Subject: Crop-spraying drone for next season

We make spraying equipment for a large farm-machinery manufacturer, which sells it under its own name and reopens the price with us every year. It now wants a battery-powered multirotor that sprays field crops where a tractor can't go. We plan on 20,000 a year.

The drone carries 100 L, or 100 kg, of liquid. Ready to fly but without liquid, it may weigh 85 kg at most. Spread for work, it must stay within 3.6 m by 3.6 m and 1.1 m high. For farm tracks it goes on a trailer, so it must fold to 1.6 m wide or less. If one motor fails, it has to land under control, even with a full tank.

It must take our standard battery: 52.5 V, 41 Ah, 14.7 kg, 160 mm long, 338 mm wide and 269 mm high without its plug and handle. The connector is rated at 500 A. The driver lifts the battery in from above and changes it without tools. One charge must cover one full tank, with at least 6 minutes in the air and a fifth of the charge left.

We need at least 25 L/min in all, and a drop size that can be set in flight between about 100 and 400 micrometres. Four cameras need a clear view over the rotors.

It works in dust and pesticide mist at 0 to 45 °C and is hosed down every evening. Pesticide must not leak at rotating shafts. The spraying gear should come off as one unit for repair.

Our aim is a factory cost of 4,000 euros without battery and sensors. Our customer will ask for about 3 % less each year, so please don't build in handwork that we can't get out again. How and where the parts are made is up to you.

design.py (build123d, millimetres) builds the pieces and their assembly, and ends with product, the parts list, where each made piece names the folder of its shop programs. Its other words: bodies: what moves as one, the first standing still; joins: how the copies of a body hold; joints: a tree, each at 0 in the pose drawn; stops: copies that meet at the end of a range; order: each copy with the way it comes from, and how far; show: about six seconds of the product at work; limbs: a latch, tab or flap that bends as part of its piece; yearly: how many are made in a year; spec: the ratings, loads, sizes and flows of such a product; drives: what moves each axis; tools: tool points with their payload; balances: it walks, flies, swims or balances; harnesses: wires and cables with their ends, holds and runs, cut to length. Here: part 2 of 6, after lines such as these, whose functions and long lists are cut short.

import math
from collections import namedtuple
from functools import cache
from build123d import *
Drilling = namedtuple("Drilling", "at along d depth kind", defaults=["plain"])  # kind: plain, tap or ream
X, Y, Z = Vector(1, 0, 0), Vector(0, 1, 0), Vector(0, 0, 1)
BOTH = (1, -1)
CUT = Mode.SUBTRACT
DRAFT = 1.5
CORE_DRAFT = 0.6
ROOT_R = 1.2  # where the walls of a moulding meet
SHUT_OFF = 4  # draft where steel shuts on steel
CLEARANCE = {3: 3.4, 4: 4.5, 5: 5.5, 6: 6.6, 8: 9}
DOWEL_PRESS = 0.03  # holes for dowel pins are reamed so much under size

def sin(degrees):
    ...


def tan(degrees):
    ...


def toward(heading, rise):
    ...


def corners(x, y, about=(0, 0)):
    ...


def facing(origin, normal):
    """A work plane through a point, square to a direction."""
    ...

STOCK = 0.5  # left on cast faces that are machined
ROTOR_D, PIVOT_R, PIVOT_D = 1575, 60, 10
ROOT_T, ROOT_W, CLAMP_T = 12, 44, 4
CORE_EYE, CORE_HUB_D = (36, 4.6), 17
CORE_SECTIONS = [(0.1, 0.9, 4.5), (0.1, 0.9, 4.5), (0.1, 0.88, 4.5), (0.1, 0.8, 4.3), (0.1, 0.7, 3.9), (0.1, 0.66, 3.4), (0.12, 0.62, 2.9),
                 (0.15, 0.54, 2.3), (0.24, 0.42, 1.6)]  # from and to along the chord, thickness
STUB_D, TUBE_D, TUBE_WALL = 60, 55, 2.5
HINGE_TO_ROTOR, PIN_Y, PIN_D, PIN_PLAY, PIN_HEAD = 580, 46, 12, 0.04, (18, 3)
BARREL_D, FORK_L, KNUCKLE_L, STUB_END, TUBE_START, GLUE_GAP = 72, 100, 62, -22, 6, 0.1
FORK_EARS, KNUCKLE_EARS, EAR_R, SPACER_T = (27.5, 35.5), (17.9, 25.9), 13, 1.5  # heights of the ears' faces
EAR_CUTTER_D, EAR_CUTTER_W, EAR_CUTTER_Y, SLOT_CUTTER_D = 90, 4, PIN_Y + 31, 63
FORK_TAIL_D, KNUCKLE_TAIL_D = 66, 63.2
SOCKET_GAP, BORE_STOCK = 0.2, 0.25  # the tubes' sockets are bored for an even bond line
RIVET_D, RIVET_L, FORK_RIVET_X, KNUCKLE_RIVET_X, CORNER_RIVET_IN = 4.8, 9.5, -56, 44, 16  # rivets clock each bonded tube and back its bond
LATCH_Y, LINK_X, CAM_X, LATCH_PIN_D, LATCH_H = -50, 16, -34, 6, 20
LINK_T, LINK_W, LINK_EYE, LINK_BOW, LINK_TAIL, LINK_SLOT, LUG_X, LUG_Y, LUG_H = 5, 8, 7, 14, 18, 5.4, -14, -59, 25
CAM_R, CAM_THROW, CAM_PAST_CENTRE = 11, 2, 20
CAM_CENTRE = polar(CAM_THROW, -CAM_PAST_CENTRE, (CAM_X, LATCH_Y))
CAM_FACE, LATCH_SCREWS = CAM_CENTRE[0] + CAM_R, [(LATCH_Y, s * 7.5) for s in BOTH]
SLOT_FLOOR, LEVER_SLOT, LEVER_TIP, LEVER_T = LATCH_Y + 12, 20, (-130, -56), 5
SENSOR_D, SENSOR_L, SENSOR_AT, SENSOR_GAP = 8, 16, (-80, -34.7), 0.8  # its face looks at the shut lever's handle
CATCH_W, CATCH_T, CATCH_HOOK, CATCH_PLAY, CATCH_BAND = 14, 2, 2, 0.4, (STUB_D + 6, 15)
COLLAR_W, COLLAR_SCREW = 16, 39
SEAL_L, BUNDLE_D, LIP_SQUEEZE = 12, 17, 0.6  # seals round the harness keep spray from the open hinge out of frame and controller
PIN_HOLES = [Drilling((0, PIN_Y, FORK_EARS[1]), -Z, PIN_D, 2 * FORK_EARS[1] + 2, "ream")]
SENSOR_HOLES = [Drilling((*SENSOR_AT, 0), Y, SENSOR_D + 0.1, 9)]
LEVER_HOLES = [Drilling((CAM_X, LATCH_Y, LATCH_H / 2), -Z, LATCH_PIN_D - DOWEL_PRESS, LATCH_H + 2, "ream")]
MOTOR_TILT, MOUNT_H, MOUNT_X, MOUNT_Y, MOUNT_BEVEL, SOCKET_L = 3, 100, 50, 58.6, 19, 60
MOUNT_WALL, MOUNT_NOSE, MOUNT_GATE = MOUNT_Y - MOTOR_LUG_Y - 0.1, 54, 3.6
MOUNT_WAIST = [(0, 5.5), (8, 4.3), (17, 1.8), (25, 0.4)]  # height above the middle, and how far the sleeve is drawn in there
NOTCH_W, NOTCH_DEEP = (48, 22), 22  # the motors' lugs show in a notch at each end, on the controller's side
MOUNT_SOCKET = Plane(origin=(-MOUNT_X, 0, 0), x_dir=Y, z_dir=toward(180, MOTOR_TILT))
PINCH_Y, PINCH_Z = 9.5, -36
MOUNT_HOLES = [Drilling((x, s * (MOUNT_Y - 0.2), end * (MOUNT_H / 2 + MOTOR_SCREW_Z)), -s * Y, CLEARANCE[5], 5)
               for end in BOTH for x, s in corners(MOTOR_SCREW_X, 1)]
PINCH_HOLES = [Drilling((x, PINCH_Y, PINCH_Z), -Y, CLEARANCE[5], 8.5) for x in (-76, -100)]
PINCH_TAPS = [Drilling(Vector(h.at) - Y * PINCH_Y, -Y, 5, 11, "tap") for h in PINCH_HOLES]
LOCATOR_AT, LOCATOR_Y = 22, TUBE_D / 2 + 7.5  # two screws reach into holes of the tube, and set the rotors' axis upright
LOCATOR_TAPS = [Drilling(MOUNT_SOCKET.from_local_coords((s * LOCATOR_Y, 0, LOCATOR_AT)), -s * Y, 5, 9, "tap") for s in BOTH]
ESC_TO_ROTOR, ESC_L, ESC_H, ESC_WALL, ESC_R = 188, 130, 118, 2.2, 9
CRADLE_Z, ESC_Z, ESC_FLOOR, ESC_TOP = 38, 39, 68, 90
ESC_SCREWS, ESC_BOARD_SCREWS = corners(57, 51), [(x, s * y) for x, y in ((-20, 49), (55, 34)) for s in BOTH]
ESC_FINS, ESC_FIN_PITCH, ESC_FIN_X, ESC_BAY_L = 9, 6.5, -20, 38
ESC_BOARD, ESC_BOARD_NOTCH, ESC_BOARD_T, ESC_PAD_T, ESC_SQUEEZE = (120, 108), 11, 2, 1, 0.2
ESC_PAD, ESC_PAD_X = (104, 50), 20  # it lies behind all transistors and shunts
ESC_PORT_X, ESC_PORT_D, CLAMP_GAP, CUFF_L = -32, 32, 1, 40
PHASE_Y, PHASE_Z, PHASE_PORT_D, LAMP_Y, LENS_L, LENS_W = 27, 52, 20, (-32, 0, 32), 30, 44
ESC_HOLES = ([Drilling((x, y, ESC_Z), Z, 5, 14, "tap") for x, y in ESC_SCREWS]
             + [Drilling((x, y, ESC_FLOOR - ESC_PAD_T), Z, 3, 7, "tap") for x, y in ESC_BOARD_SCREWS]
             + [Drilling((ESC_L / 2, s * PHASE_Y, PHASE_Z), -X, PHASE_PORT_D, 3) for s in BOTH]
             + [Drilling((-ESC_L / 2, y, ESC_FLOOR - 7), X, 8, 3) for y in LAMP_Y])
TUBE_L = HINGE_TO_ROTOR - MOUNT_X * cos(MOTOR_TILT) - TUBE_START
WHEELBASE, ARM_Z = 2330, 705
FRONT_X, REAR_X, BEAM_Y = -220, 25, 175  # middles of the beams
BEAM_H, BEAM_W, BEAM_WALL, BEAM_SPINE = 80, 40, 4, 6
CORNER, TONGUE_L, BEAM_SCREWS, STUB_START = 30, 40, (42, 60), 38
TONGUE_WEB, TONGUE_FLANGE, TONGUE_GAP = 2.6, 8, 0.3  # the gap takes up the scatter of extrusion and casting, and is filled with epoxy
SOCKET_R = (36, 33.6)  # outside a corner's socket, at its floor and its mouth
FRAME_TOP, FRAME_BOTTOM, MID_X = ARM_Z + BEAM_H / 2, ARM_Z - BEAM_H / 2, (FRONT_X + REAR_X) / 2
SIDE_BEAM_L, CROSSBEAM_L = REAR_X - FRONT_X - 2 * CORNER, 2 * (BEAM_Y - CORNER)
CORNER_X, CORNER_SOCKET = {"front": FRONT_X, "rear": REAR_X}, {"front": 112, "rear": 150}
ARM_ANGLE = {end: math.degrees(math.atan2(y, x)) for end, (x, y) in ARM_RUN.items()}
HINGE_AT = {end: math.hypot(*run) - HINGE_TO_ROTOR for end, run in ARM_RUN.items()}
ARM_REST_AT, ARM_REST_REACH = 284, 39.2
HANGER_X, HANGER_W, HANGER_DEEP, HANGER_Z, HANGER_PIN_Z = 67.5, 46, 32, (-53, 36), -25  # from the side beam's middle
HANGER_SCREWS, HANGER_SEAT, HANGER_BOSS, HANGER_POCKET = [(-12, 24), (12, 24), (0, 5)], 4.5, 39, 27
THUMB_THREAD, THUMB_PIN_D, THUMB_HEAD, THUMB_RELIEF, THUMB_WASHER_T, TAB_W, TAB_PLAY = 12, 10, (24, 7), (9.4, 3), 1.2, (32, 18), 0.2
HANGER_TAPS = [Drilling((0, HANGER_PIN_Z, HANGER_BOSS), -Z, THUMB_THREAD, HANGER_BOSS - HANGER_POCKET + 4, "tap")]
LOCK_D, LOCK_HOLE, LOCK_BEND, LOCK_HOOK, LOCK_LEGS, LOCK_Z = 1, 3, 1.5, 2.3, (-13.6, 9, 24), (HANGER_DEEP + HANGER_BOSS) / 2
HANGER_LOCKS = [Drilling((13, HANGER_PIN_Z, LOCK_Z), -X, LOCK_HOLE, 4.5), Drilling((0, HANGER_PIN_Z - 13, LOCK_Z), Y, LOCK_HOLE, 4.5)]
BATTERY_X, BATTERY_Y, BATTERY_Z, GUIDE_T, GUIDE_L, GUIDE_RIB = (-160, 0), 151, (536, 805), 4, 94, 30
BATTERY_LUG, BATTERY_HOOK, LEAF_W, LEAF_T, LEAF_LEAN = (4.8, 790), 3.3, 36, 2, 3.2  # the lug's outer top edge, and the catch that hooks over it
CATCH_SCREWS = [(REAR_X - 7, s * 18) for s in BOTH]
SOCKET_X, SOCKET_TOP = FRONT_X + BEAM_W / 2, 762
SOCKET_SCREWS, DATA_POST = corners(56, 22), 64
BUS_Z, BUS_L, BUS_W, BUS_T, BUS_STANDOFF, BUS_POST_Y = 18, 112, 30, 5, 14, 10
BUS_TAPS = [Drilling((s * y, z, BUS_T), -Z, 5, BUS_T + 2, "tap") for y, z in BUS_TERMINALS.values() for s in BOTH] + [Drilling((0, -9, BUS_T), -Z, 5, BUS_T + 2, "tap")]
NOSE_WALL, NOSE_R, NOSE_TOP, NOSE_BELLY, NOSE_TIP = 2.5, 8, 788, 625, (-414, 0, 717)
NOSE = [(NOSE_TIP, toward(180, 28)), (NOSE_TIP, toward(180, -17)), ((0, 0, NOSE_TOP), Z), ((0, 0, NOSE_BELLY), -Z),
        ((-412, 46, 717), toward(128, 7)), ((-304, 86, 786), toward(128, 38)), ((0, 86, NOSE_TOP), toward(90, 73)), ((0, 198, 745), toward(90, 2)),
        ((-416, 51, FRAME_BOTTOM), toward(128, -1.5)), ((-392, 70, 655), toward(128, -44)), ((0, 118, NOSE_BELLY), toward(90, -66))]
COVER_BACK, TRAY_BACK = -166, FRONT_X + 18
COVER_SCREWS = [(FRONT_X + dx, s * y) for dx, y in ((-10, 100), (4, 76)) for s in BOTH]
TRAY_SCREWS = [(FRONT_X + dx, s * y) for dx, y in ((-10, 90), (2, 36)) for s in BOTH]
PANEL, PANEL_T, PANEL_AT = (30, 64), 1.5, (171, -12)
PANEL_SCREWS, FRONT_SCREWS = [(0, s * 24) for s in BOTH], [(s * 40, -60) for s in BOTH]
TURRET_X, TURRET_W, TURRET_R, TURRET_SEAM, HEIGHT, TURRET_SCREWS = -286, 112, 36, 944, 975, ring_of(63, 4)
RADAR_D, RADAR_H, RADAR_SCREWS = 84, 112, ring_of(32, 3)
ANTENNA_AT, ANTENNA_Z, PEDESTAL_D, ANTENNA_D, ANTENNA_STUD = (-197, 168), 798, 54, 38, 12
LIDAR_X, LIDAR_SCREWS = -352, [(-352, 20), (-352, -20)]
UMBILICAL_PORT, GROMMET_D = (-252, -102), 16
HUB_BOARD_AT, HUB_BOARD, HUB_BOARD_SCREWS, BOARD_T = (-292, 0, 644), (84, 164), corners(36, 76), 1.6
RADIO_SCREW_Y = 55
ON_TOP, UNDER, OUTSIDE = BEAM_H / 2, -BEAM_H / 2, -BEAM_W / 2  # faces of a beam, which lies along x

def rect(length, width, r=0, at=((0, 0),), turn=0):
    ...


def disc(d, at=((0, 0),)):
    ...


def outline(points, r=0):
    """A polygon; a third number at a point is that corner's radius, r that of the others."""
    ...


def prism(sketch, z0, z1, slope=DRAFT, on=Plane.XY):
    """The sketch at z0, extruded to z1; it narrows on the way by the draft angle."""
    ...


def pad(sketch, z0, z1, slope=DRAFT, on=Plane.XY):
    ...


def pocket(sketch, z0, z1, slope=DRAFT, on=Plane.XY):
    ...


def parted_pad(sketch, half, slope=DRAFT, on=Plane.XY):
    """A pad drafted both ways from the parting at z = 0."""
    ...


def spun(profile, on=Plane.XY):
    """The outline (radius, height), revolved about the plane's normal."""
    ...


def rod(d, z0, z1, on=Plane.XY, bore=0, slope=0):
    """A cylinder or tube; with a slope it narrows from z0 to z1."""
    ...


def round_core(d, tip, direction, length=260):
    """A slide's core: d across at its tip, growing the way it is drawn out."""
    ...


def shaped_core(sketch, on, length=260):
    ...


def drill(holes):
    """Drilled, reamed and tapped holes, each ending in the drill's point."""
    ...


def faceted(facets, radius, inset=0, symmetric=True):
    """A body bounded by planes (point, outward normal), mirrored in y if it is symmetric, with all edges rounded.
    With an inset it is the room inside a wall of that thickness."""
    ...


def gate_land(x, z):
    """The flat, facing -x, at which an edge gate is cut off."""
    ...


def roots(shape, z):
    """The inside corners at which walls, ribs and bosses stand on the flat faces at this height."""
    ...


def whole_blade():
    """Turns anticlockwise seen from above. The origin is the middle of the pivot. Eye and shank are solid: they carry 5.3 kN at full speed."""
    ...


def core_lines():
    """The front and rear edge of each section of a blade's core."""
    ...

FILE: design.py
@cache
def make_blade_core_ccw():
    sections = []
    for (front, rear), (*_, thick) in zip(core_lines(), CORE_SECTIONS):
        bevel, up = (rear - front).normalized() * thick / 3, Z * thick / 2
        sections.append(Face(Wire.make_polygon([front, front + bevel + up, rear - bevel + up, rear, rear - bevel - up, front + bevel - up])))
    with BuildPart() as part:
        loft(sections, ruled=True)
        parted_pad(disc(CORE_EYE[0]), CORE_EYE[1] / 2, 3)
        parted_pad(disc(CORE_HUB_D), ROOT_T / 2, 3)
        add(gate_land(-CORE_EYE[0] / 2, 0))
        Hole(PIVOT_D / 2 + 0.1)
    return part.part


def make_blade_core_cw():
    with BuildPart() as part:
        mirror(make_blade_core_ccw(), Plane.XZ)
    return part.part


@cache
def make_blade_ccw():
    with BuildPart() as part:
        add(whole_blade())
        add(make_blade_core_ccw(), mode=CUT)
    return part.part


def make_blade_cw():
    with BuildPart() as part:
        mirror(make_blade_ccw(), Plane.XZ)
    return part.part


# ---------------------------------------------------------------- arms


def ears(plan, heights, stock=0):
    """A plate above and one below the arm's axis, thinning both ways from the parting at x = 0."""
    low, high = heights
    section = rect(300, high - low + 2 * stock, at=[(0, s * (low + high) / 2) for s in BOTH])
    with BuildPart() as part:
        parted_pad(section, FORK_L, 1, Plane.YZ)
        add(prism(plan, -50, 50, 0), mode=Mode.INTERSECT)
    return part.part


def link_slot():
    pocket(rect(200, 40, at=[(0, SLOT_FLOOR - 20)]), -LINK_SLOT / 2, LINK_SLOT / 2, 0)


def fork_r(x):
    return BARREL_D / 2 - 0.5 + (FORK_TAIL_D - BARREL_D + 1) / 2 * (STUB_END - x) / (STUB_END + FORK_L)


def rivet_holes(x, r):
    """One on each side of a tube along x, where its bending stress is least."""
    return [Drilling((x, s * r, 0), -s * Y, RIVET_D, RIVET_L) for s in BOTH]


def fork_holes():
    return {"pin": PIN_HOLES, "lug": [Drilling((LUG_X, y, z), X, 5, 10, "tap") for y, z in LATCH_SCREWS], "sensor": SENSOR_HOLES,
            "rivets": rivet_holes(FORK_RIVET_X, fork_r(FORK_RIVET_X + RIVET_D))}


def knuckle_hinge_holes():
    return {"pin": PIN_HOLES, "link": [Drilling((LINK_X, LATCH_Y, LATCH_H / 2), -Z, LATCH_PIN_D - DOWEL_PRESS, LATCH_H + 2, "ream")],
            "rivets": rivet_holes(KNUCKLE_RIVET_X, KNUCKLE_TAIL_D / 2 + (KNUCKLE_L - KNUCKLE_RIVET_X + RIVET_D) * tan(1))}


def cast_socket(tube, depth):
    """Radii at the mouth and the floor of a tube's socket, before it is bored."""
    mouth = (tube + SOCKET_GAP) / 2 - BORE_STOCK
    return mouth, mouth - depth * tan(CORE_DRAFT)


def make_hinge_fork(raw=False):
    r, seat, (mouth, floor) = BARREL_D / 2, STUB_D / 2, cast_socket(STUB_D, FORK_L + STUB_END)
    with BuildPart() as part:
        add(spun([(r, 0), (fork_r(STUB_END), STUB_END), (FORK_TAIL_D / 2, -FORK_L), (seat + 0.8, -FORK_L), (mouth, 1 - FORK_L), (floor, STUB_END),
                  (seat - 2.5, STUB_END), (seat - 2.3, STUB_END + 4), (seat + 0.5, STUB_END + 6), (seat + 1, 0)], Plane.YZ))
        plan = outline([(-FORK_L + 8, 0), (0, 0), (0, PIN_Y - EAR_R), (EAR_R, PIN_Y - EAR_R + 0.5, 12), (EAR_R, PIN_Y + EAR_R - 0.5, 12), (0, PIN_Y + EAR_R),
                        (-12, PIN_Y + EAR_R - 1, 20), (-FORK_L + 8, 8)])
        add(ears(plan - outline([(1, -0.1), (-FORK_L, 3), (-FORK_L, -1)]), FORK_EARS, STOCK) - rod(STUB_D + 3.7, -FORK_L, 0, Plane.YZ))
        # A bead fills the nook under each ear, and a flute takes as much out above it
        for side in BOTH:
            add(rod(8, 0, 76, facing((0.2, 22.8, side * 27.2), toward(183, 0)), slope=1) & prism(rect(99, 99), 0, -99, 0, Plane.YZ))
            add(rod(13, -1, FORK_L, facing((0, 20, side * 38), -X), slope=-1), mode=CUT)
        add(ears(outline([(0, 2.5 - r), (0, LUG_Y), (LUG_X, LUG_Y + 0.4, 3), (LUG_X, 3 - r)]), (LINK_SLOT / 2 - STOCK, LUG_H / 2)))
        pocket(disc(3.8, LATCH_SCREWS + [(y + 10, z) for y, z in LATCH_SCREWS]), LUG_X, -3, 2, Plane.YZ)
        if not raw:
            cutter = disc(EAR_CUTTER_D, [(0, EAR_CUTTER_Y)])
            for side in BOTH:
                pocket(cutter, side * FORK_EARS[0], side * (FORK_EARS[0] - EAR_CUTTER_W), 0)
                pocket(cutter, side * FORK_EARS[1], side * (FORK_EARS[1] + EAR_CUTTER_W), 0)
            link_slot()
            add(rod(STUB_D + SOCKET_GAP, STUB_END, -FORK_L, Plane.YZ), mode=CUT)
            drill(all_of(fork_holes()))
    return part.part


def make_hinge_knuckle(raw=False):
    r, tail, seat, heel = BARREL_D / 2, KNUCKLE_TAIL_D / 2, TUBE_D / 2, PIN_Y + 20
    mouth, floor = cast_socket(TUBE_D, KNUCKLE_L - TUBE_START)
    with BuildPart() as part:
        add(spun([(r, 0), (r - 0.2, 2.5), (tail + (KNUCKLE_L - 6) * tan(1), 6), (tail, KNUCKLE_L), (seat + 0.8, KNUCKLE_L), (mouth, KNUCKLE_L - 1),
                  (floor, TUBE_START), (seat - 2, TUBE_START), (seat - 1.7, 3.5, 2), (seat + 2, 0)], Plane.YZ))
        # The heel of the ears meets the fork when the arm is folded
        add(ears(outline([(KNUCKLE_L - 6, 12), (0, 10), (0, PIN_Y - EAR_R), (-EAR_R, PIN_Y - EAR_R + 0.5, 12), (-EAR_R, PIN_Y + 5, 4), (0, heel),
                          (6, heel - 1, 6), (KNUCKLE_L - 6, 26)]), KNUCKLE_EARS, STOCK) - rod(2 * seat + 5, 0, KNUCKLE_L, Plane.YZ))
        add(ears(outline([(0, 5.5 - r), (0, LUG_Y), (LINK_X + 9, LUG_Y + 0.6, 8), (LINK_X + 19, 6.5 - r)]), (LINK_SLOT / 2 - STOCK, LATCH_H / 2)))
        pocket(disc(5, [(26, s * 22) for s in BOTH]), 0, 20, 2, Plane.YZ)
        if not raw:
            for side in BOTH:
                pocket(disc(EAR_CUTTER_D, [(0, EAR_CUTTER_Y)]), side * KNUCKLE_EARS[1], side * (KNUCKLE_EARS[1] + EAR_CUTTER_W), 0)
            link_slot()
            add(rod(TUBE_D + SOCKET_GAP, TUBE_START, KNUCKLE_L, Plane.YZ), mode=CUT)
            drill(all_of(knuckle_hinge_holes()))
    return part.part


def pin_profile(stock=0):
    r, half, (head, high) = (PIN_D - PIN_PLAY) / 2 + stock, FORK_EARS[1], PIN_HEAD
    return [(0, -half), (r - 0.8, -half), (r, 0.8 - half), (r, half), (head / 2, half), (head / 2, half + high - 1), (head / 2 - 1, half + high), (0, half + high)]


def pin_holes():
    return [Drilling((0, 0, -FORK_EARS[1]), Z, 6, 13, "tap")]


def make_hinge_pin():
    """Aged after turning, to yield at about 1,000 MPa"""
    with BuildPart() as part:
        add(spun(pin_profile()))
        drill(pin_holes())
    return part.part


def link_outline():
    """About the middle between its two pins. Its bowed back is the latch's spring, and its tail ends its swing."""
    half, eye, back = (LINK_X - CAM_X) / 2, LINK_EYE, -LINK_BOW - LINK_W / 2
    return [(-half - eye, eye, 6.5), (-half - eye, -4, 10), (8 - half, back, 14), (half - 8, back, 14), (half + LINK_TAIL, -2, 6), (half + LINK_TAIL, eye, 4),
            (half - eye, eye, 6.5), (half - eye - 2, back + LINK_W, 7), (eye + 2 - half, back + LINK_W, 7), (eye - half, eye, 6.5)]


def link_holes():
    return [Drilling((s * (LINK_X - CAM_X) / 2, 0, LINK_T), -Z, LATCH_PIN_D + 0.1, LINK_T + 2, "ream") for s in BOTH]


def make_latch_link():
    with BuildPart() as part:
        pad(outline(link_outline()), 0, LINK_T, 0)
        drill(link_holes())
    return part.part


def make_latch_lever(raw=False):
    """Shut, its foot rests on the fork, its handle covers the sensor, and its tip lies under the safety catch."""
    (x, y), (tip, lift), heel, toe = SENSOR_AT, LEVER_TIP, 7 - FORK_L, 1 - FORK_L
    inner, outer = y - SENSOR_GAP, y - SENSOR_GAP - LEVER_T
    handle = outline([(CAM_X - 4, LATCH_Y + 5), (x + 12, inner, 20), (heel + 2, inner, 1), (heel, -fork_r(heel)), (toe, -fork_r(toe)), (tip, lift + 4, 1.5),
                      (tip, lift, 0.5), (tip + 6, lift, 4), (toe + 1, outer, 12), (x + 10, outer, 20), (CAM_X - 4, LATCH_Y - 7)])
    with BuildPart() as part:
        parted_pad(handle + disc(2 * CAM_R, [CAM_CENTRE]), LATCH_H / 2, CORE_DRAFT)
        if not raw:
            pocket(rect(2 * LEVER_SLOT, 40, at=[(CAM_X, LATCH_Y)]), -LINK_SLOT / 2, LINK_SLOT / 2, 0)
            drill(LEVER_HOLES)
    return part.part


def make_safety_catch():
    """Band on a stub, along z. Its leaf hooks over the lever's tip until a thumb pushes it back."""
    (d, long), under = CATCH_BAND, LEVER_TIP[1] - CATCH_PLAY
    barb = CATCH_T + CATCH_PLAY + CATCH_HOOK
    leaf = outline([(-STUB_D / 2, 0), (under - 14, 0), (under - 13.9, CATCH_T), (under - 6, CATCH_T), (under - 1, barb), (under - 0.05, barb), (under, CATCH_T),
                    (-d / 2 - 3, CATCH_T, 4), (-STUB_D / 2, CATCH_T + 2)])
    with BuildPart() as part:
        pad(disc(d), 0, long, 1)
        add(prism(leaf, -CATCH_W, CATCH_W, 0, Plane.YZ) & prism(rect(CATCH_W, 200), 0, long, 1))
        add(rod(STUB_D + GLUE_GAP, 0, long + 1, slope=-CORE_DRAFT), mode=CUT)
    return part.part


def make_latch_sensor():
    """z = 0 is its face."""
    with BuildPart() as part:
        add(rod(SENSOR_D, -SENSOR_L, 0))
    return part.part


def half_pipe(bore, d, length):
    """The part of a tube along x that lies above the clamping gap."""
    with BuildPart() as part:
        for side in BOTH:
            add(spun([(bore / 2, 0), (d / 2, 0), (d / 2, side * length), (bore / 2, side * length)], Plane.YZ))
        add(prism(rect(length, 2 * d), CLAMP_GAP, d, 1), mode=Mode.INTERSECT)
    return part.part


def make_arm_collar():
    """Half of the collar on the tube, at the knuckle's mouth; each half takes one screw's head and the other's thread."""
    with BuildPart() as part:
        add(half_pipe(TUBE_D, TUBE_D + 9, COLLAR_W))
        pad(rect(COLLAR_W - 4, 2 * COLLAR_SCREW + 14, 5), CLAMP_GAP, CLAMP_GAP + 4)
        pad(disc(10, [(0, s * COLLAR_SCREW) for s in BOTH]), CLAMP_GAP + 3, 11)
        pad(rect(3, 2 * COLLAR_SCREW), CLAMP_GAP + 3, 10)
        add(rod(TUBE_D, -20, 20, Plane.YZ), mode=CUT)
        pocket(disc(4.7, [(0, COLLAR_SCREW)]) + disc(3.5, [(0, -COLLAR_SCREW)]), CLAMP_GAP, 12, CORE_DRAFT)
    return part.part


def make_arm_rest():
    """Band on a rear stub, with a rib that the folded front arm's mount lies against; the hook below takes the transport strap."""
    r = STUB_D / 2
    with BuildPart() as part:
        pad(disc(STUB_D + 8), 0, 24, 1)
        pad(rect(2 * ARM_REST_REACH, 4, 1.5), 0, 24, 1)
        pad(rect(14, 46, 2, [(0, -r - 24)]), 0, 4, 1)
        pad(rect(3, 44, at=[(0, -r - 23)]), 3, 10, 1)
        pad(rect(14, 4.4, 2, [(0, -r - 45)]), 0, 80, CORE_DRAFT)
        add(rod(STUB_D + GLUE_GAP, 0, 25, slope=-CORE_DRAFT), mode=CUT)
    return part.part


def tube_seal(tube):
    r, bore = tube / 2 - TUBE_WALL + LIP_SQUEEZE, BUNDLE_D / 2
    with BuildPart() as part:
        add(spun([(bore, 0), (r, 0), (r - 0.2, SEAL_L), (r - 2.4, SEAL_L), (r - 2.8, 2.5), (bore + 2.8, 2.5), (bore + 2.4, SEAL_L), (bore + 0.2, SEAL_L)]))
    return part.part


def make_cable_seal():
    return tube_seal(STUB_D)


def make_arm_seal():
    return tube_seal(TUBE_D)


def make_arm_tube():
    """Carbon tube along x, with the port for the controller's wires on its +y side, and holes for the knuckle's rivets and the mount's screws."""
    with BuildPart() as part:
        add(rod(TUBE_D, 0, TUBE_L, Plane.YZ, TUBE_D - 2 * TUBE_WALL))
        add(rod(ESC_PORT_D, 0, TUBE_D, facing((HINGE_TO_ROTOR - TUBE_START - ESC_TO_ROTOR + ESC_PORT_X, 0, 0), Y)), mode=CUT)
        drill(rivet_holes(KNUCKLE_RIVET_X - TUBE_START, TUBE_D / 2))
        pocket(disc(5.1, [(TUBE_L - LOCATOR_AT, 0)]), -TUBE_D, TUBE_D, 0, Plane.XZ)
    return part.part


def make_stub(end):
    """Carbon tube along x from a corner's middle, with holes for the rivets and the latch sensor."""
    with BuildPart() as part:
        add(rod(STUB_D, STUB_START, HINGE_AT[end] + STUB_END, Plane.YZ, STUB_D - 2 * TUBE_WALL))
        drill(corner_rivets(end) + moved(fork_holes()["rivets"] + SENSOR_HOLES, Pos(HINGE_AT[end], 0, 0)))
    return part.part


def mount_section(z, waist, wall):
    """The sleeve in plan. Its inner end, which takes the tube, stays straight."""
    y, outer, inner, bevel = MOUNT_Y - waist - wall, MOUNT_NOSE - waist - wall, wall + waist / 8 + 0.3 - MOUNT_X, MOUNT_BEVEL - 0.6 * wall
    half = [(outer - 3, y - bevel - 5, 22 - wall), (outer - bevel - 3, y, 8 - wall), (inner + bevel - 1, y, 8 - wall), (inner + 2, y - bevel - 3, 18 - wall)]
    return Pos(0, 0, z) * outline([(outer, 0), *half, (inner, 0), *((a, -b, r) for a, b, r in half[::-1])])


@cache
def mount_sleeve(wall=0):
    """Its upper half: the waist, and the straight band that takes a motor's lugs."""
    with BuildPart() as part:
        loft([mount_section(z, waist, wall) for z, waist in MOUNT_WAIST])
        loft([mount_section(*MOUNT_WAIST[-1], wall), mount_section(MOUNT_H / 2, MOUNT_WAIST[-1][1], wall - MOUNT_WAIST[-1][1])])
    return part.part


def mount_core():
    """It runs level, so it leaves stock for boring the socket at its slant."""
    rise = SOCKET_L * sin(MOTOR_TILT)
    with BuildSketch() as tip:
        Ellipse(TUBE_D / 2 - 1, TUBE_D / 2 - 1.3 - rise / 2)
    with BuildPart() as core:
        loft([Plane((-MOUNT_X - run, 0, rise / 2 + 0.3), x_dir=Y, z_dir=-X) * scale(tip.sketch, 1 + run * tan(CORE_DRAFT) / 25) for run in (-1.5, 120)])
    return core.part, -X


def mount_slit():
    return prism(rect(64, 3.6, 1.6, [(-92, 0)]), -MOUNT_H / 2, -15, 1)


@cache
def make_motor_mount_left(raw=False):
    (mouth, floor), rim, r = NOTCH_W, MOUNT_H / 2, TUBE_D / 2
    with BuildPart() as part:
        add(mount_sleeve())
        pad(rect(2, MOUNT_GATE, at=[(MOUNT_NOSE - 0.9, 0)]), MOUNT_WAIST[-1][0] + 1, MOUNT_H / 2 - 1, 0)
        mirror(about=Plane.XY)
        add(spun([(0, -4.5), (r + 5, -3), (r + 3.5, SOCKET_L - 0.5), (0, SOCKET_L + 3.5)], MOUNT_SOCKET))
        add([spun([(0, -12), (6.5, -12), (6, 0), (0, 0)], facing(hole.at, -hole.along)) for hole in LOCATOR_TAPS])
        # Ears of the slit clamp below the socket, and a web above it
        parted_pad(outline([(-109, -20), (-109, PINCH_Z - 8, 5), (-67, PINCH_Z - 8, 5), (-67, -20)]), PINCH_Y, DRAFT, Plane.XZ)
        parted_pad(outline([(2 - MOUNT_X, r + 2), (2 - MOUNT_X, rim - 2), (-MOUNT_X - 22, r + 11, 40), (-MOUNT_X - 54, r + 5.5)]), 2, 3, Plane.XZ)
        add([mount_sleeve(MOUNT_WALL), mount_sleeve(MOUNT_WALL).mirror(Plane.XY), mount_core()[0], mount_slit()], mode=CUT)
        for end in BOTH:
            half = [(mouth / 2, end * (rim + 1)), (floor / 2, end * (rim - NOTCH_DEEP), 7)]
            pocket(outline(half + [(-x, *rest) for x, *rest in half[::-1]]), -MOUNT_Y - 1, 6 - MOUNT_Y, 3, Plane.XZ)
        if not raw:
            add(rod(TUBE_D + 0.04, 0, SOCKET_L + 4, MOUNT_SOCKET), mode=CUT)
            drill(MOUNT_HOLES + PINCH_HOLES + PINCH_TAPS + LOCATOR_TAPS)
    return part.part


def make_motor_mount_right():
    with BuildPart() as part:
        mirror(make_motor_mount_left(), Plane.XZ)
    return part.part


def make_controller_housing(raw=False):
    back, bay = ESC_FLOOR + 3, (ESC_BAY_L - ESC_L) / 2 + 0.6
    with BuildPart() as part:
        pad(rect(ESC_L, ESC_H, ESC_R), ESC_Z, back, 1)
        pad(rect(ESC_BAY_L, ESC_H - 1.2, ESC_R - 0.6, [(bay, 0)]), back, ESC_TOP, 1)
        fillet(part.edges().group_by(Axis.Z)[-1], 3)
        pocket(rect(ESC_L - 2 * ESC_WALL, ESC_H - 2 * ESC_WALL, ESC_R - ESC_WALL), ESC_Z, ESC_FLOOR, 1)
        pocket(rect(ESC_BAY_L - 2 * ESC_WALL, ESC_H - 1.2 - 2 * ESC_WALL, ESC_R - 2.8, [(bay, 0)]), ESC_FLOOR, ESC_TOP - ESC_WALL, 1)
        # Upright fins in the downwash, and ramps that lead toward the motors
        pad(rect(2.6, ESC_H - 3, at=[(ESC_FIN_X + k * ESC_FIN_PITCH, 0) for k in range(ESC_FINS)]), back, ESC_TOP, 2)
        ramps = prism(rect(26, 2.6, at=[(ESC_L / 2 - 15, 16 * k) for k in range(-3, 4)]), back, ESC_TOP, 2)
        add(ramps - prism(outline([(40, ESC_TOP + 1), (70, ESC_TOP + 1), (70, back - 3)]), -60, 60, 0, Plane.XZ))
        for x, y in ESC_SCREWS:
            top = ESC_TOP - 2 if x < 0 else ESC_FLOOR + 1
            post = prism(rect(20, 20, 5, [(x + math.copysign(5, x), y + math.copysign(5, y))]), ESC_Z, top, -CORE_DRAFT)
            add(post & prism(rect(ESC_L - 3, ESC_H - 3, ESC_R - 1.5), ESC_Z, top, 1))
            pocket(disc(3.8, [(x, y)]), ESC_Z, ESC_Z + 12, 2)
            pocket(disc(7, [(x, y)]), ESC_TOP, ESC_Z + 21, 1.5)
        for end in (ESC_FLOOR - ESC_PAD_T, back + 8):
            pad(disc(7, ESC_BOARD_SCREWS), ESC_FLOOR, end)
        if not raw:
            drill(ESC_HOLES)
    return part.part


def notched(length, width, notch, r):
    """A rectangle with its corners cut in, as points."""
    x, y = length / 2, width / 2
    quarter = [(x, y - notch), (x - notch, y - notch), (x - notch, y)]
    half = quarter + [(-a, b) for a, b in quarter[::-1]]
    return [(a, b, r) for a, b in half + [(-a, -b) for a, b in half]]


def oblong(length, width, r, x=0):
    return [(x + i * length / 2, j * width / 2, r) for i, j in ((1, 1), (-1, 1), (-1, -1), (1, -1))]


def gasket_outlines():
    return oblong(ESC_L, ESC_H, ESC_R), notched(ESC_L - 7, ESC_H - 7, 11, 3)


def make_controller_gasket():
    rim, window = gasket_outlines()
    with BuildPart() as part:
        pad(outline(rim) - outline(window), 0, ESC_Z - CRADLE_Z + ESC_SQUEEZE, 0)
        with Locations(*ESC_SCREWS):
            Hole(CLEARANCE[5] / 2)
    return part.part


def thermal_pad_outline():
    return oblong(*ESC_PAD, 3)


def make_thermal_pad():
    with BuildPart() as part:
        pad(outline(thermal_pad_outline()), 0, ESC_PAD_T + ESC_SQUEEZE, 0)
    return part.part


def bare_board(points, thickness, holes):
    with BuildPart() as part:
        pad(outline(points), 0, thickness, 0)
        with Locations(*holes):
            Hole(1.6)
    return part.part


def controller_board_outline():
    return notched(*ESC_BOARD, ESC_BOARD_NOTCH, 2)


def make_controller_board():
    return bare_board(controller_board_outline(), ESC_BOARD_T, ESC_BOARD_SCREWS)


def make_controller_cradle():
    """The controller's lid, and the saddle that carries it on the tube."""
    under, box = CRADLE_Z - 2.5, TUBE_D + 9
    with BuildPart() as part:
        pad(rect(ESC_L, ESC_H, ESC_R), CRADLE_Z, under)
        pad(rect(ESC_L - 3, box, 3.2), under, CLAMP_GAP, CORE_DRAFT)
        pocket(rect(ESC_L - 7.5, box - 4.5, 1.6), CLAMP_GAP, under, CORE_DRAFT)
        pad(disc(ESC_PORT_D + 6, [(ESC_PORT_X, 0)]), under, 15, 1)
        pad(rect(2.4, 24, 0.8, [(x, s * (box / 2 + 10.5)) for x in (-57, -34, -11, 11, 34, 57) for s in BOTH]), under, CLAMP_GAP + 4, CORE_DRAFT)
        pad(disc(11, ESC_SCREWS), under, CLAMP_GAP, CORE_DRAFT)
        fillet([edge for edge in creases(part, Select.ALL) if abs((edge % 0.5).Z) > 0.9 and abs(edge.center().Y) < box / 2 + 1], ROOT_R + 0.4)
        fillet(roots(part.part, under), ROOT_R)
        pocket(disc(CLEARANCE[5], ESC_SCREWS), CRADLE_Z, 0, -CORE_DRAFT)
        pocket(disc(ESC_PORT_D, [(ESC_PORT_X, 0)]), CRADLE_Z, 0, -1)
        add(rod(TUBE_D, -ESC_L, ESC_L, Plane.YZ), mode=CUT)
    return part.part


def make_controller_clamp():
    end, face, (screw_x, screw_y) = -ESC_L / 2 - CUFF_L, CLAMP_GAP + 3, ESC_SCREWS[0]
    # The flange runs on along a cuff, and ends in two horns
    half = [(77, 33, 3), (67, 60, 5), (49, 60, 5), (38, 44, 5), (-38, 44, 5), (-49, 60, 5), (-67, 60, 5), (-75, 35, 5), (end + 10, 37, 12), (end - 8, 48, 1.5),
            (end - 12, 44, 1.5), (end - 2, 30, 3)]
    with BuildPart() as part:
        add(Pos((end + ESC_L / 2 + 10) / 2, 0, 0) * half_pipe(TUBE_D - 4, TUBE_D + 5, ESC_L / 2 + 10 - end))
        # Hoops and ribs along the back
        for x, d, width in ((-46, TUBE_D + 22, 3.4), (46, TUBE_D + 22, 3.4), (end + 4, TUBE_D + 16, 3)):
            add(Pos(x, 0, 0) * half_pipe(TUBE_D, d, width))
        pad(rect(92, 2.4, at=[(0, s * 21) for s in BOTH]), 15, TUBE_D / 2 + 1, 1)
        on_back = lambda p: abs(math.hypot(p.Y, p.Z) - (TUBE_D + 5) / 2) < 0.01 and p.Z > face and end + 1 < p.X < ESC_L / 2
        fillet([edge for edge in part.edges() if on_back(edge @ 0.5)], ROOT_R)
        pad(outline(half + [(x, -y, r) for x, y, r in half[::-1]]), CLAMP_GAP, face)
        pad(rect(2.4, screw_y - TUBE_D / 2, at=corners(screw_x, (screw_y + TUBE_D / 2) / 2)), face - 1, face + 4)
        pad(disc(11, ESC_SCREWS), face - 1, face + 5)
        fillet([edge for edge in roots(part.part, face) if abs(edge.center().Y) > TUBE_D / 2 - 1], ROOT_R)
        pocket(disc(CLEARANCE[5], ESC_SCREWS), CLAMP_GAP, 12, -CORE_DRAFT)
        add(rod(TUBE_D, -ESC_L, ESC_L, Plane.YZ), mode=CUT)
    return part.part


def make_lamp_lens():
    """Open at z = 0, where it is bonded to the housing's inner end."""
    with BuildPart() as part:
        pad(rect(LENS_W, ESC_H - 6, 10), 0, LENS_L, 4)
        fillet(part.edges().group_by(Axis.Z)[-1], 7)
        offset(amount=-2, openings=part.faces().sort_by(Axis.Z)[0])
    return part.part


@cache
def grommet(hole, bore, wall, lip=2):
    with BuildPart() as part:
        add(spun([(bore / 2, -wall - 2), (hole / 2 + lip, -wall - 2), (hole / 2 + lip, -wall), (hole / 2, -wall), (hole / 2, 0), (hole / 2 + 2, 0),
                  (hole / 2 + 1, 2.5), (bore / 2, 2.5)]))
    return part.part


# ---------------------------------------------------------------- frame


def beam_section(channel=False):
    """Outline and hollow as (y, z); the thick spine is on the -y side, where the channel is open."""
    y, z, inner_y, inner_z = BEAM_W / 2, BEAM_H / 2, BEAM_W / 2 - BEAM_WALL, BEAM_H / 2 - BEAM_WALL
    back = [(y - 2, -z), (y, 2 - z), (y, z - 2), (y - 2, z)]
    if channel:
        return back + [(-y, z), (-y, inner_z), (inner_y, inner_z), (inner_y, -inner_z), (-y, -inner_z), (-y, -z)], []
    hollow = [(inner_y, -inner_z), (inner_y, inner_z), (BEAM_SPINE - y, inner_z), (BEAM_SPINE - y, -inner_z)]
    return back + [(-a, -b) for a, b in back], [hollow]


def end_holes(length):
    return [Drilling((end * (length / 2 + CORNER - x), 0, side * ON_TOP), -side * Z, CLEARANCE[6], BEAM_WALL + 1) for end in BOTH for side in BOTH for x in BEAM_SCREWS]


def side_beam_holes():
    hangers = [Drilling((s * HANGER_X + x, OUTSIDE, z), Y, 5, 8, "tap") for s in BOTH for x, z in HANGER_SCREWS]
    pins = [Drilling((s * HANGER_X, OUTSIDE, HANGER_PIN_Z), Y, THUMB_PIN_D, BEAM_SPINE + 1) for s in BOTH]
    guides = [Drilling((s * 10, -9, ON_TOP), -Z, 4, BEAM_WALL + 2, "tap") for s in BOTH]
    return {"ends": end_holes(SIDE_BEAM_L), "hangers": hangers, "pins": pins, "guides": guides}


def front_beam_holes():
    flange = lambda places, z: [Drilling((-y, x - FRONT_X, z), Z * (-z / ON_TOP), 4, BEAM_WALL + 2, "tap") for x, y in places]
    web = lambda places, d: [Drilling((x, BEAM_W / 2 - BEAM_WALL, z), Y, d, BEAM_WALL + 1) for x, z in places]
    return {"ends": end_holes(CROSSBEAM_L), "cover": flange(COVER_SCREWS, ON_TOP), "tray": flange(TRAY_SCREWS, UNDER),
            "radio": flange([(FRONT_X - 4, s * RADIO_SCREW_Y) for s in BOTH], ON_TOP), "socket": web(SOCKET_SCREWS, CLEARANCE[5]),
            "posts": web(corners(BUS_POST_Y, BUS_Z), 17) + web([(DATA_POST, 0)], 8)}


def rear_beam_holes():
    return {"ends": end_holes(CROSSBEAM_L), "catch": [Drilling((y, REAR_X - x, ON_TOP), -Z, 5, BEAM_WALL + 2, "tap") for x, y in CATCH_SCREWS]}


def all_of(table):
    return [hole for holes in table.values() for hole in holes]


def beam(length, holes, channel=False):
    rim, hollows = beam_section(channel)
    with BuildPart() as part:
        pad(outline(rim), -length / 2, length / 2, 0, Plane.YZ)
        for hollow in hollows:
            pocket(outline(hollow), -length / 2, length / 2, 0, Plane.YZ)
        drill(holes)
    return part.part


def make_side_beam():
    return beam(SIDE_BEAM_L, all_of(side_beam_holes()))


def make_front_crossbeam():
    return beam(CROSSBEAM_L, all_of(front_beam_holes()), channel=True)


def make_rear_crossbeam():
    return beam(CROSSBEAM_L, all_of(rear_beam_holes()))


def corner_cores(end):
    """The cable ways of a corner: the stub's socket, and the room between the flanges of both tongues, which opens to the inside."""
    out, web, high = toward(180 + ARM_ANGLE[end], 0), OUTSIDE + BEAM_SPINE + TONGUE_WEB, BEAM_H - 2 * (BEAM_WALL + TONGUE_FLANGE)
    _, floor = cast_socket(STUB_D, CORNER_SOCKET[end] - STUB_START)
    socket = round_core(STUB_D - 6, (0, 0, 0), out, STUB_START + 1)[0] + round_core(2 * floor, out * STUB_START, out)[0]
    between = shaped_core(rect(400, high), Plane(out * 15, x_dir=Z.cross(out), z_dir=-out))[0]
    return [(socket, out), (between & prism(outline([(web, web, 3), (250, web), (web, 250)]), UNDER, ON_TOP, 0), -out)]


def corner_rivets(end):
    """In the stub's frame."""
    (root, mouth), length = SOCKET_R, CORNER_SOCKET[end]
    return rivet_holes(length - CORNER_RIVET_IN, mouth + (root - mouth) * (CORNER_RIVET_IN + RIVET_D) / (length - STUB_START))


def corner_holes(end):
    taps = [Drilling((*at, side * (ON_TOP - BEAM_WALL)), -side * Z, 6, 10, "tap") for d in BEAM_SCREWS for at in ((d, 0), (0, d)) for side in BOTH]
    return taps + moved(corner_rivets(end), Rot(0, 0, 180 + ARM_ANGLE[end]))

def corner(end, raw):
    """x runs into the side beam and y into the crossbeam."""
    def plan(inset):
        half, face = BEAM_W / 2 - inset, CORNER - inset
        return outline([(-half, -half, 12 - inset), (face, -half), (face, half), (half, half, 3), (half, face), (-half, face)], inset / 2)

    middle, width, along = (BEAM_SPINE - BEAM_WALL) / 2, BEAM_W - BEAM_SPINE - BEAM_WALL - TONGUE_GAP, CORNER + TONGUE_L / 2 - 2
    socket = facing((0, 0, 0), toward(180 + ARM_ANGLE[end], 0))
    with BuildPart() as part:
        parted_pad(plan(0), ON_TOP, CORE_DRAFT)
        parted_pad(rect(TONGUE_L + 4, width, 1.5, [(along, middle)]), ON_TOP - BEAM_WALL - TONGUE_GAP, CORE_DRAFT)
        parted_pad(rect(width, TONGUE_L + 4, 1.5, [(middle, along)]), ON_TOP - BEAM_WALL - TONGUE_GAP, CORE_DRAFT)
        # Crush ribs centre each tongue in its bond line
        ribs = [(along, middle + s * 10) for s in BOTH]
        parted_pad(rect(TONGUE_L, 1.6, at=ribs) + rect(1.6, TONGUE_L, at=[at[::-1] for at in ribs]), ON_TOP - BEAM_WALL - 0.03, CORE_DRAFT)
        add(spun([(0, -4), (30, -4), (33, 6), (SOCKET_R[0], STUB_START), (SOCKET_R[1], CORNER_SOCKET[end]), (0, CORNER_SOCKET[end])], socket))
        add([core for core, _ in corner_cores(end)], mode=CUT)
        for side in BOTH:
            pocket(plan(3.8), side * ON_TOP, side * (ON_TOP - 6.5), 5)
        if not raw:
            add(rod(STUB_D + SOCKET_GAP, STUB_START, CORNER_SOCKET[end], socket), mode=CUT)
            drill(corner_holes(end))
    return part.part


def make_front_corner(raw=False):
    return corner("front", raw)


def make_rear_corner(raw=False):
    return corner("rear", raw)


def hanger_mouth():
    """Where the tab comes in from below. The die's halves shut on each other along its sides."""
    return prism(rect(HANGER_W - 10, 20, at=[(0, HANGER_Z[0])]), 0, HANGER_POCKET, SHUT_OFF)


def make_hanger(raw=False):
    """Pocket on a side beam for a tab of the spray module; z points away from the beam, y up."""
    low, high = HANGER_Z
    with BuildPart() as part:
        pad(rect(HANGER_W, high - low, 7, [(0, (low + high) / 2)]), 0, HANGER_DEEP, 2)
        chamfer(part.edges().group_by(Axis.Z)[-1], 3)
        pocket(rect(HANGER_W - 6, high - low - 6, 4, [(0, (low + high) / 2)]), 0, HANGER_POCKET, 2)
        add(hanger_mouth(), mode=CUT)
        bosses = disc(16, HANGER_SCREWS[2:]) + rect(24, 24, 8, [(x + math.copysign(4, x), y + 4) for x, y in HANGER_SCREWS[:2]])
        add(prism(bosses, HANGER_DEEP - 4, 0) & prism(rect(HANGER_W - 3, high - low - 3, 5.5, [(0, (low + high) / 2)]), 0, HANGER_DEEP, 2))
        pocket(disc(11.4, HANGER_SCREWS), HANGER_DEEP, HANGER_SEAT)
        pocket(disc(CLEARANCE[5], HANGER_SCREWS), 0, 5, -3)
        pad(disc(2 * THUMB_THREAD + 1, [(0, HANGER_PIN_Z)]), HANGER_DEEP, HANGER_BOSS, 4)
        pocket(disc(THUMB_THREAD - 2.2, [(0, HANGER_PIN_Z)]), HANGER_BOSS, HANGER_POCKET, 2)
        if not raw:
            drill(HANGER_TAPS + HANGER_LOCKS)
    return part.part


def thumb_profile():
    """From the tip up to the head's top; z = 0 is under the head."""
    (head, high), r, pin = THUMB_HEAD, THUMB_THREAD / 2, THUMB_PIN_D / 2 - 0.05
    shoulder, tip = HANGER_POCKET - HANGER_BOSS - THUMB_WASHER_T + 0.2, -THUMB_WASHER_T - HANGER_BOSS - BEAM_SPINE + 0.2
    return [(pin - 1, tip), (pin, tip + 1), (pin, shoulder), (r, shoulder + 1), (r, 0), (head / 2 - 0.5, 0), (head / 2, 0.5), (head / 2, high)]


def make_thumb_screw():
    profile = thumb_profile()
    with BuildPart() as part:
        add(spun([(0, profile[0][1]), *profile, (0, profile[-1][1])]))
        add(rod(THUMB_THREAD + 1, -THUMB_RELIEF[1], 0, bore=THUMB_RELIEF[0]), mode=CUT)
        drill([Drilling((THUMB_HEAD[0] / 2 + 1, 0, THUMB_HEAD[1] / 2), -X, LOCK_HOLE, THUMB_HEAD[0] + 2)])
    return part.part


def make_thumb_clip():
    """Its legs lie along z and spring apart, so that the long one hooks behind the head; pinched together, they come out"""
    (tip, end, back), play = LOCK_LEGS, (LOCK_HOLE - LOCK_D) / 2
    high, low = HANGER_BOSS + THUMB_WASHER_T + THUMB_HEAD[1] / 2 + play, LOCK_Z - play + 0.05
    with BuildPart() as part:
        with BuildLine(mode=Mode.PRIVATE) as path:
            FilletPolyline((0, high + LOCK_HOOK, tip), (0, high, tip), (0, high, back), (0, low, back), (0, low, end), radius=LOCK_BEND)
        line = path.wire()
        sweep(facing(line @ 0, line % 0) * disc(LOCK_D), line)
    return part.part


def make_battery_guide():
    """Sits on a side beam, in that beam's frame; its ribs run in the battery's grooves."""
    inner, top = BEAM_W / 2, ON_TOP + GUIDE_T
    with BuildPart() as part:
        pad(rect(GUIDE_L, BEAM_W + 2, 3, [(0, 2.6)]), ON_TOP, top)
        pad(rect(GUIDE_L - 8, 3.4, at=[(0, inner + 1.75)]), ON_TOP, -20, CORE_DRAFT)
        pad(rect(4.4, 8, 1.5, [(s * GUIDE_RIB, inner + 5.5) for s in BOTH]), ON_TOP, -19, CORE_DRAFT)
        # Hollow horns lead the battery in
        horns = [(s * (GUIDE_L / 2 - 14), -7) for s in BOTH]
        pad(rect(24, 20, 7, horns), top, top + 38, 7)
        pocket(rect(19, 15, 5, horns), ON_TOP, top + 35, 6.2)
        pocket(disc(CLEARANCE[4], [h.at[:2] for h in side_beam_holes()["guides"]]), ON_TOP, top, 0)
    return part.part


def leaf_x():
    return BATTERY_LUG[0] + 0.5


def make_battery_catch():
    """Stands on the rear crossbeam. The battery pushes its leaf aside and clicks in under the hook; a thumb on the tab frees it."""
    face, base, under, tip = leaf_x(), FRAME_TOP + GUIDE_T, BATTERY_LUG[1] + CATCH_PLAY, BATTERY_LUG[0] - BATTERY_HOOK
    foot = face + (under - FRAME_TOP) * tan(LEAF_LEAN)
    leaf = outline([(foot, FRAME_TOP), (face, under), (tip, under), (tip + 0.05, under + 1), (face - 1, under + 7), (face - 0.8, under + 20),
                    (face + LEAF_T - 0.7, under + 20), (face + LEAF_T - 0.2, under), (foot + LEAF_T + 0.25, base, 2), (foot + LEAF_T + 3.5, base),
                    (foot + LEAF_T + 3.5, FRAME_TOP)])
    with BuildPart() as part:
        pad(rect(BEAM_W - 7, LEAF_W + 24, 4, [(REAR_X, 0)]), FRAME_TOP, base)
        add(prism(leaf, -LEAF_W, LEAF_W, 0, Plane.XZ) & prism(rect(100, LEAF_W), FRAME_TOP, under + 21, CORE_DRAFT))
        pocket(disc(CLEARANCE[5], CATCH_SCREWS), FRAME_TOP, base, 0)
    return part.part


def make_battery():
    (front, back), (low, high), shoulder = BATTERY_X, BATTERY_Z, FRAME_TOP + GUIDE_T
    x, length = (front + back) / 2, back - front
    with BuildPart() as part:
        pad(rect(length, 2 * BATTERY_Y + 36, 22, [(x, 0)]), shoulder, high, 3)
        chamfer(part.edges().group_by(Axis.Z)[-1], 9)
        pad(rect(length - 4, 2 * BATTERY_Y, 12, [(x, 0)]), low, shoulder, 0)
        pad(rect(length + 2, 2 * BATTERY_Y + 37, 23, [(x, 0)]), shoulder + 26, shoulder + 31, 0)
        # Bumper strips, cooling grooves, grooves for the guides, and the handle
        pad(rect(length + 2, 12, at=[(x, s * 118) for s in BOTH]), low, shoulder, 0)
        pad(rect(length + 2, 2 * BATTERY_Y - 1, 12, [(x, 0)]), low, low + 10, 0)
        pocket(rect(4.8, 14, at=[(MID_X + i * GUIDE_RIB, j * BATTERY_Y) for i, j in corners(1, 1)]), low, shoulder, 0)
        pocket(rect(8, 6, at=[(x + dx, s * BATTERY_Y) for dx in (-32, -16, 0, 32, 48) for s in BOTH]), low + 18, shoulder - 30, 0)
        arch = [(-120, high - 2), (-70, high + 42, 90), (70, high + 42, 90), (120, high - 2), (100, high - 2), (64, high + 30, 80), (-64, high + 30, 80), (-100, high - 2)]
        pad(outline(arch), x - 16, x + 16, 0, Plane.YZ)
        (out, top), root = BATTERY_LUG, back - 4
        pad(outline([(root, top), (out, top), (out, top - 3), (root, top - 22)]), -LEAF_W / 2 - 2, LEAF_W / 2 + 2, 0, Plane.XZ)
        # The plug overhangs the socket
        pad(rect(50, 132, 6, [(front - 13, 0)]), SOCKET_TOP, high - 8, 2)
        pocket(rect(15, 96, at=[(SOCKET_X + 18, 0)]), SOCKET_TOP, SOCKET_TOP + 22, 0)
    return part.part


def make_battery_socket():
    """In the front crossbeam's frame: blades on top, four insulated posts through the beam's web."""
    face, top = BEAM_W / 2, SOCKET_TOP - ARM_Z
    with BuildPart() as part:
        pad(rect(140, 34, 4, [(0, face + 17)]), -34, top, 0)
        pad(rect(2, 14, at=[(8 * k - 44, face + 18) for k in range(12)]), top, top + 20, 0)
        pad(disc(16, corners(BUS_POST_Y, BUS_Z)), -face, BUS_STANDOFF - face, 0, Plane.XZ)
        pad(disc(7, [(DATA_POST, 0)]), -face, 5 - face, 0, Plane.XZ)
        pocket(disc(6, corners(BUS_POST_Y, BUS_Z)), BUS_STANDOFF - face, -face, 0, Plane.XZ)
        pocket(disc(5, SOCKET_SCREWS), -face, -face - 12, 0, Plane.XZ)
    return part.part


def bus_bar_outline():
    return oblong(BUS_L, BUS_W, 4), [(CLEARANCE[6], [(s * BUS_POST_Y, 0) for s in BOTH])]


def make_bus_bar():
    rim, ((d, places),) = bus_bar_outline()
    with BuildPart() as part:
        pad(outline(rim), 0, BUS_T, 0)
        with Locations(*places):
            Hole(d / 2)
        drill(BUS_TAPS)
    return part.part


# ---------------------------------------------------------------- nose


@cache
def nose_body(back, lean, inset=0):
    return faceted(NOSE + [((back, 0, FRAME_TOP if lean > 0 else FRAME_BOTTOM), toward(0, lean))], NOSE_R, inset)


def tray_side():
    """All that lies on the tray's side of the seam: the belly, and the six-sided front facet."""
    with BuildPart() as part:
        pad(rect(1200, 800), FRAME_BOTTOM, 400, 0)
        pad(outline([(s * y, z) for s in BOTH for y, z in ((66, FRAME_BOTTOM - 1), (43, NOSE_TIP[2] - 0.5))[::s]]), -600, -370, 0, Plane.YZ)
    return part.part


def battery_bay(grow=0):
    return prism(rect(120, 278 + 2 * grow, 8 + grow, [(SOCKET_X + 59 - grow, 0)]), FRAME_TOP - 1, NOSE_TOP + 20, -DRAFT)


def pedestals():
    return [(ANTENNA_AT[0], s * ANTENNA_AT[1]) for s in BOTH]


def cover_skin(inset=0):
    edge_r = NOSE_WALL + ROOT_R - inset
    with BuildPart() as part:
        add(nose_body(COVER_BACK, 2, inset))
        add(battery_bay(inset), mode=CUT)
        fillet([edge for edge in creases(part) if edge.center().Z > FRAME_TOP], edge_r)
        pad(disc(PEDESTAL_D - 2 * inset, pedestals()), FRAME_TOP - 1, ANTENNA_Z - inset, 2)
        fillet(part.edges().group_by(Axis.Z)[-1], edge_r)
        fillet([edge for edge in creases(part, Select.ALL) if edge.center().Z > FRAME_TOP], ROOT_R + inset)
    return part.part


def frame_notch():
    """What the frame and the front sockets take out of the cover's skirt."""
    with BuildPart() as part:
        pad(rect(200, 600, at=[(FRONT_X + 73.5, 0)]), FRAME_BOTTOM - 1, FRAME_TOP, SHUT_OFF)
        pad(rect(200, 100, at=[(FRONT_X + 77, s * (BEAM_Y + 10)) for s in BOTH]), FRAME_TOP, FRAME_TOP + 0.5)
        arch = outline([(-42, -50), (-36, 38, 30), (36, 38, 30), (42, -50)])
        for s in BOTH:
            out = toward(180 - s * ARM_ANGLE["front"], 0)
            pad(arch, 0, 120, 0, Plane((FRONT_X, s * BEAM_Y, ARM_Z), x_dir=Z.cross(out), z_dir=out))
    return part.part


def cover_wells():
    return prism(disc(9, COVER_SCREWS), FRAME_TOP + 3, NOSE_TOP + 1, -1)


def at_turret(places):
    return [(TURRET_X + x, y) for x, y in places]


def on_facet(k, side=1):
    """A facet of the nose as a work plane, with y up."""
    point, normal = (Vector(x, side * y, z) for x, y, z in NOSE[k])
    return Plane(point, x_dir=Z.cross(normal), z_dir=normal).location


def panel_places():
    return [on_facet(4, s) * Pos(-s * PANEL_AT[0], PANEL_AT[1], 0) for s in BOTH]


def through_wall(place, points):
    return moved([Drilling((x, y, 0), -Z, CLEARANCE[3], NOSE_WALL + 1) for x, y in points], place)


def cover_holes():
    return [hole for place in panel_places() for hole in through_wall(place, PANEL_SCREWS)]


def antenna_holes():
    return [Drilling((x, y, ANTENNA_Z), -Z, ANTENNA_STUD + 0.5, NOSE_WALL + 2) for x, y in pedestals()]


def tray_holes():
    return through_wall(on_facet(1), FRONT_SCREWS)


def make_nose_panel():
    """Guards the cover's edge beside a front arm."""
    with BuildPart() as part:
        pad(rect(*PANEL, 5), 0, PANEL_T, 20)
        with Locations(*PANEL_SCREWS):
            Hole(CLEARANCE[3] / 2)
    return part.part


def make_nose_cover(raw=False):
    with BuildPart() as part:
        add(cover_skin())
        add(cover_skin(NOSE_WALL) - prism(disc(14, COVER_SCREWS), FRAME_TOP, NOSE_TOP, -1), mode=CUT)
        add([tray_side(), frame_notch(), cover_wells()], mode=CUT)
        pad(disc(7.5, at_turret(TURRET_SCREWS)), NOSE_TOP - 1, NOSE_TOP - 13, 1)
        pocket(disc(2.8, at_turret(TURRET_SCREWS)), NOSE_TOP, NOSE_TOP - 14, 0)
        pocket(disc(CLEARANCE[4], COVER_SCREWS), FRAME_TOP, FRAME_TOP + 4, 0)
        pocket(disc(CLEARANCE[4], at_turret(RADAR_SCREWS)) + disc(30, [(TURRET_X, 0)]), NOSE_TOP, NOSE_TOP - 4, 0)
        if not raw:
            drill(cover_holes() + antenna_holes())
    return part.part


def tray_wells():
    return prism(disc(9, TRAY_SCREWS), FRAME_BOTTOM - 3, NOSE_BELLY - 1, -1)


def hub_board_posts():
    return [(HUB_BOARD_AT[0] + x, y) for x, y in HUB_BOARD_SCREWS]


def make_nose_tray(raw=False):
    floor, board = NOSE_BELLY + 1, HUB_BOARD_AT[2]
    with BuildPart() as part:
        add(nose_body(TRAY_BACK, -2))
        add(nose_body(TRAY_BACK, -2, NOSE_WALL), mode=CUT)
        add(tray_side(), mode=Mode.INTERSECT)
        pad(disc(14, TRAY_SCREWS), FRAME_BOTTOM, floor, -1)
        pad(disc(6.4, hub_board_posts()), board, floor, -1)
        pad(rect(14, 1.6, at=[(HUB_BOARD_AT[0], s * 30) for s in BOTH]), board, floor, -CORE_DRAFT)
        add(tray_wells(), mode=CUT)
        pocket(disc(2.3, hub_board_posts()), board, board - 11, 0)
        pocket(disc(CLEARANCE[4], TRAY_SCREWS), FRAME_BOTTOM, FRAME_BOTTOM - 4, 0)
        pocket(disc(CLEARANCE[4], LIDAR_SCREWS) + disc(18, [(LIDAR_X, 0)]) + disc(GROMMET_D, [UMBILICAL_PORT]), NOSE_BELLY, NOSE_BELLY + 4, 0)
        if not raw:
            drill(tray_holes())
    return part.part
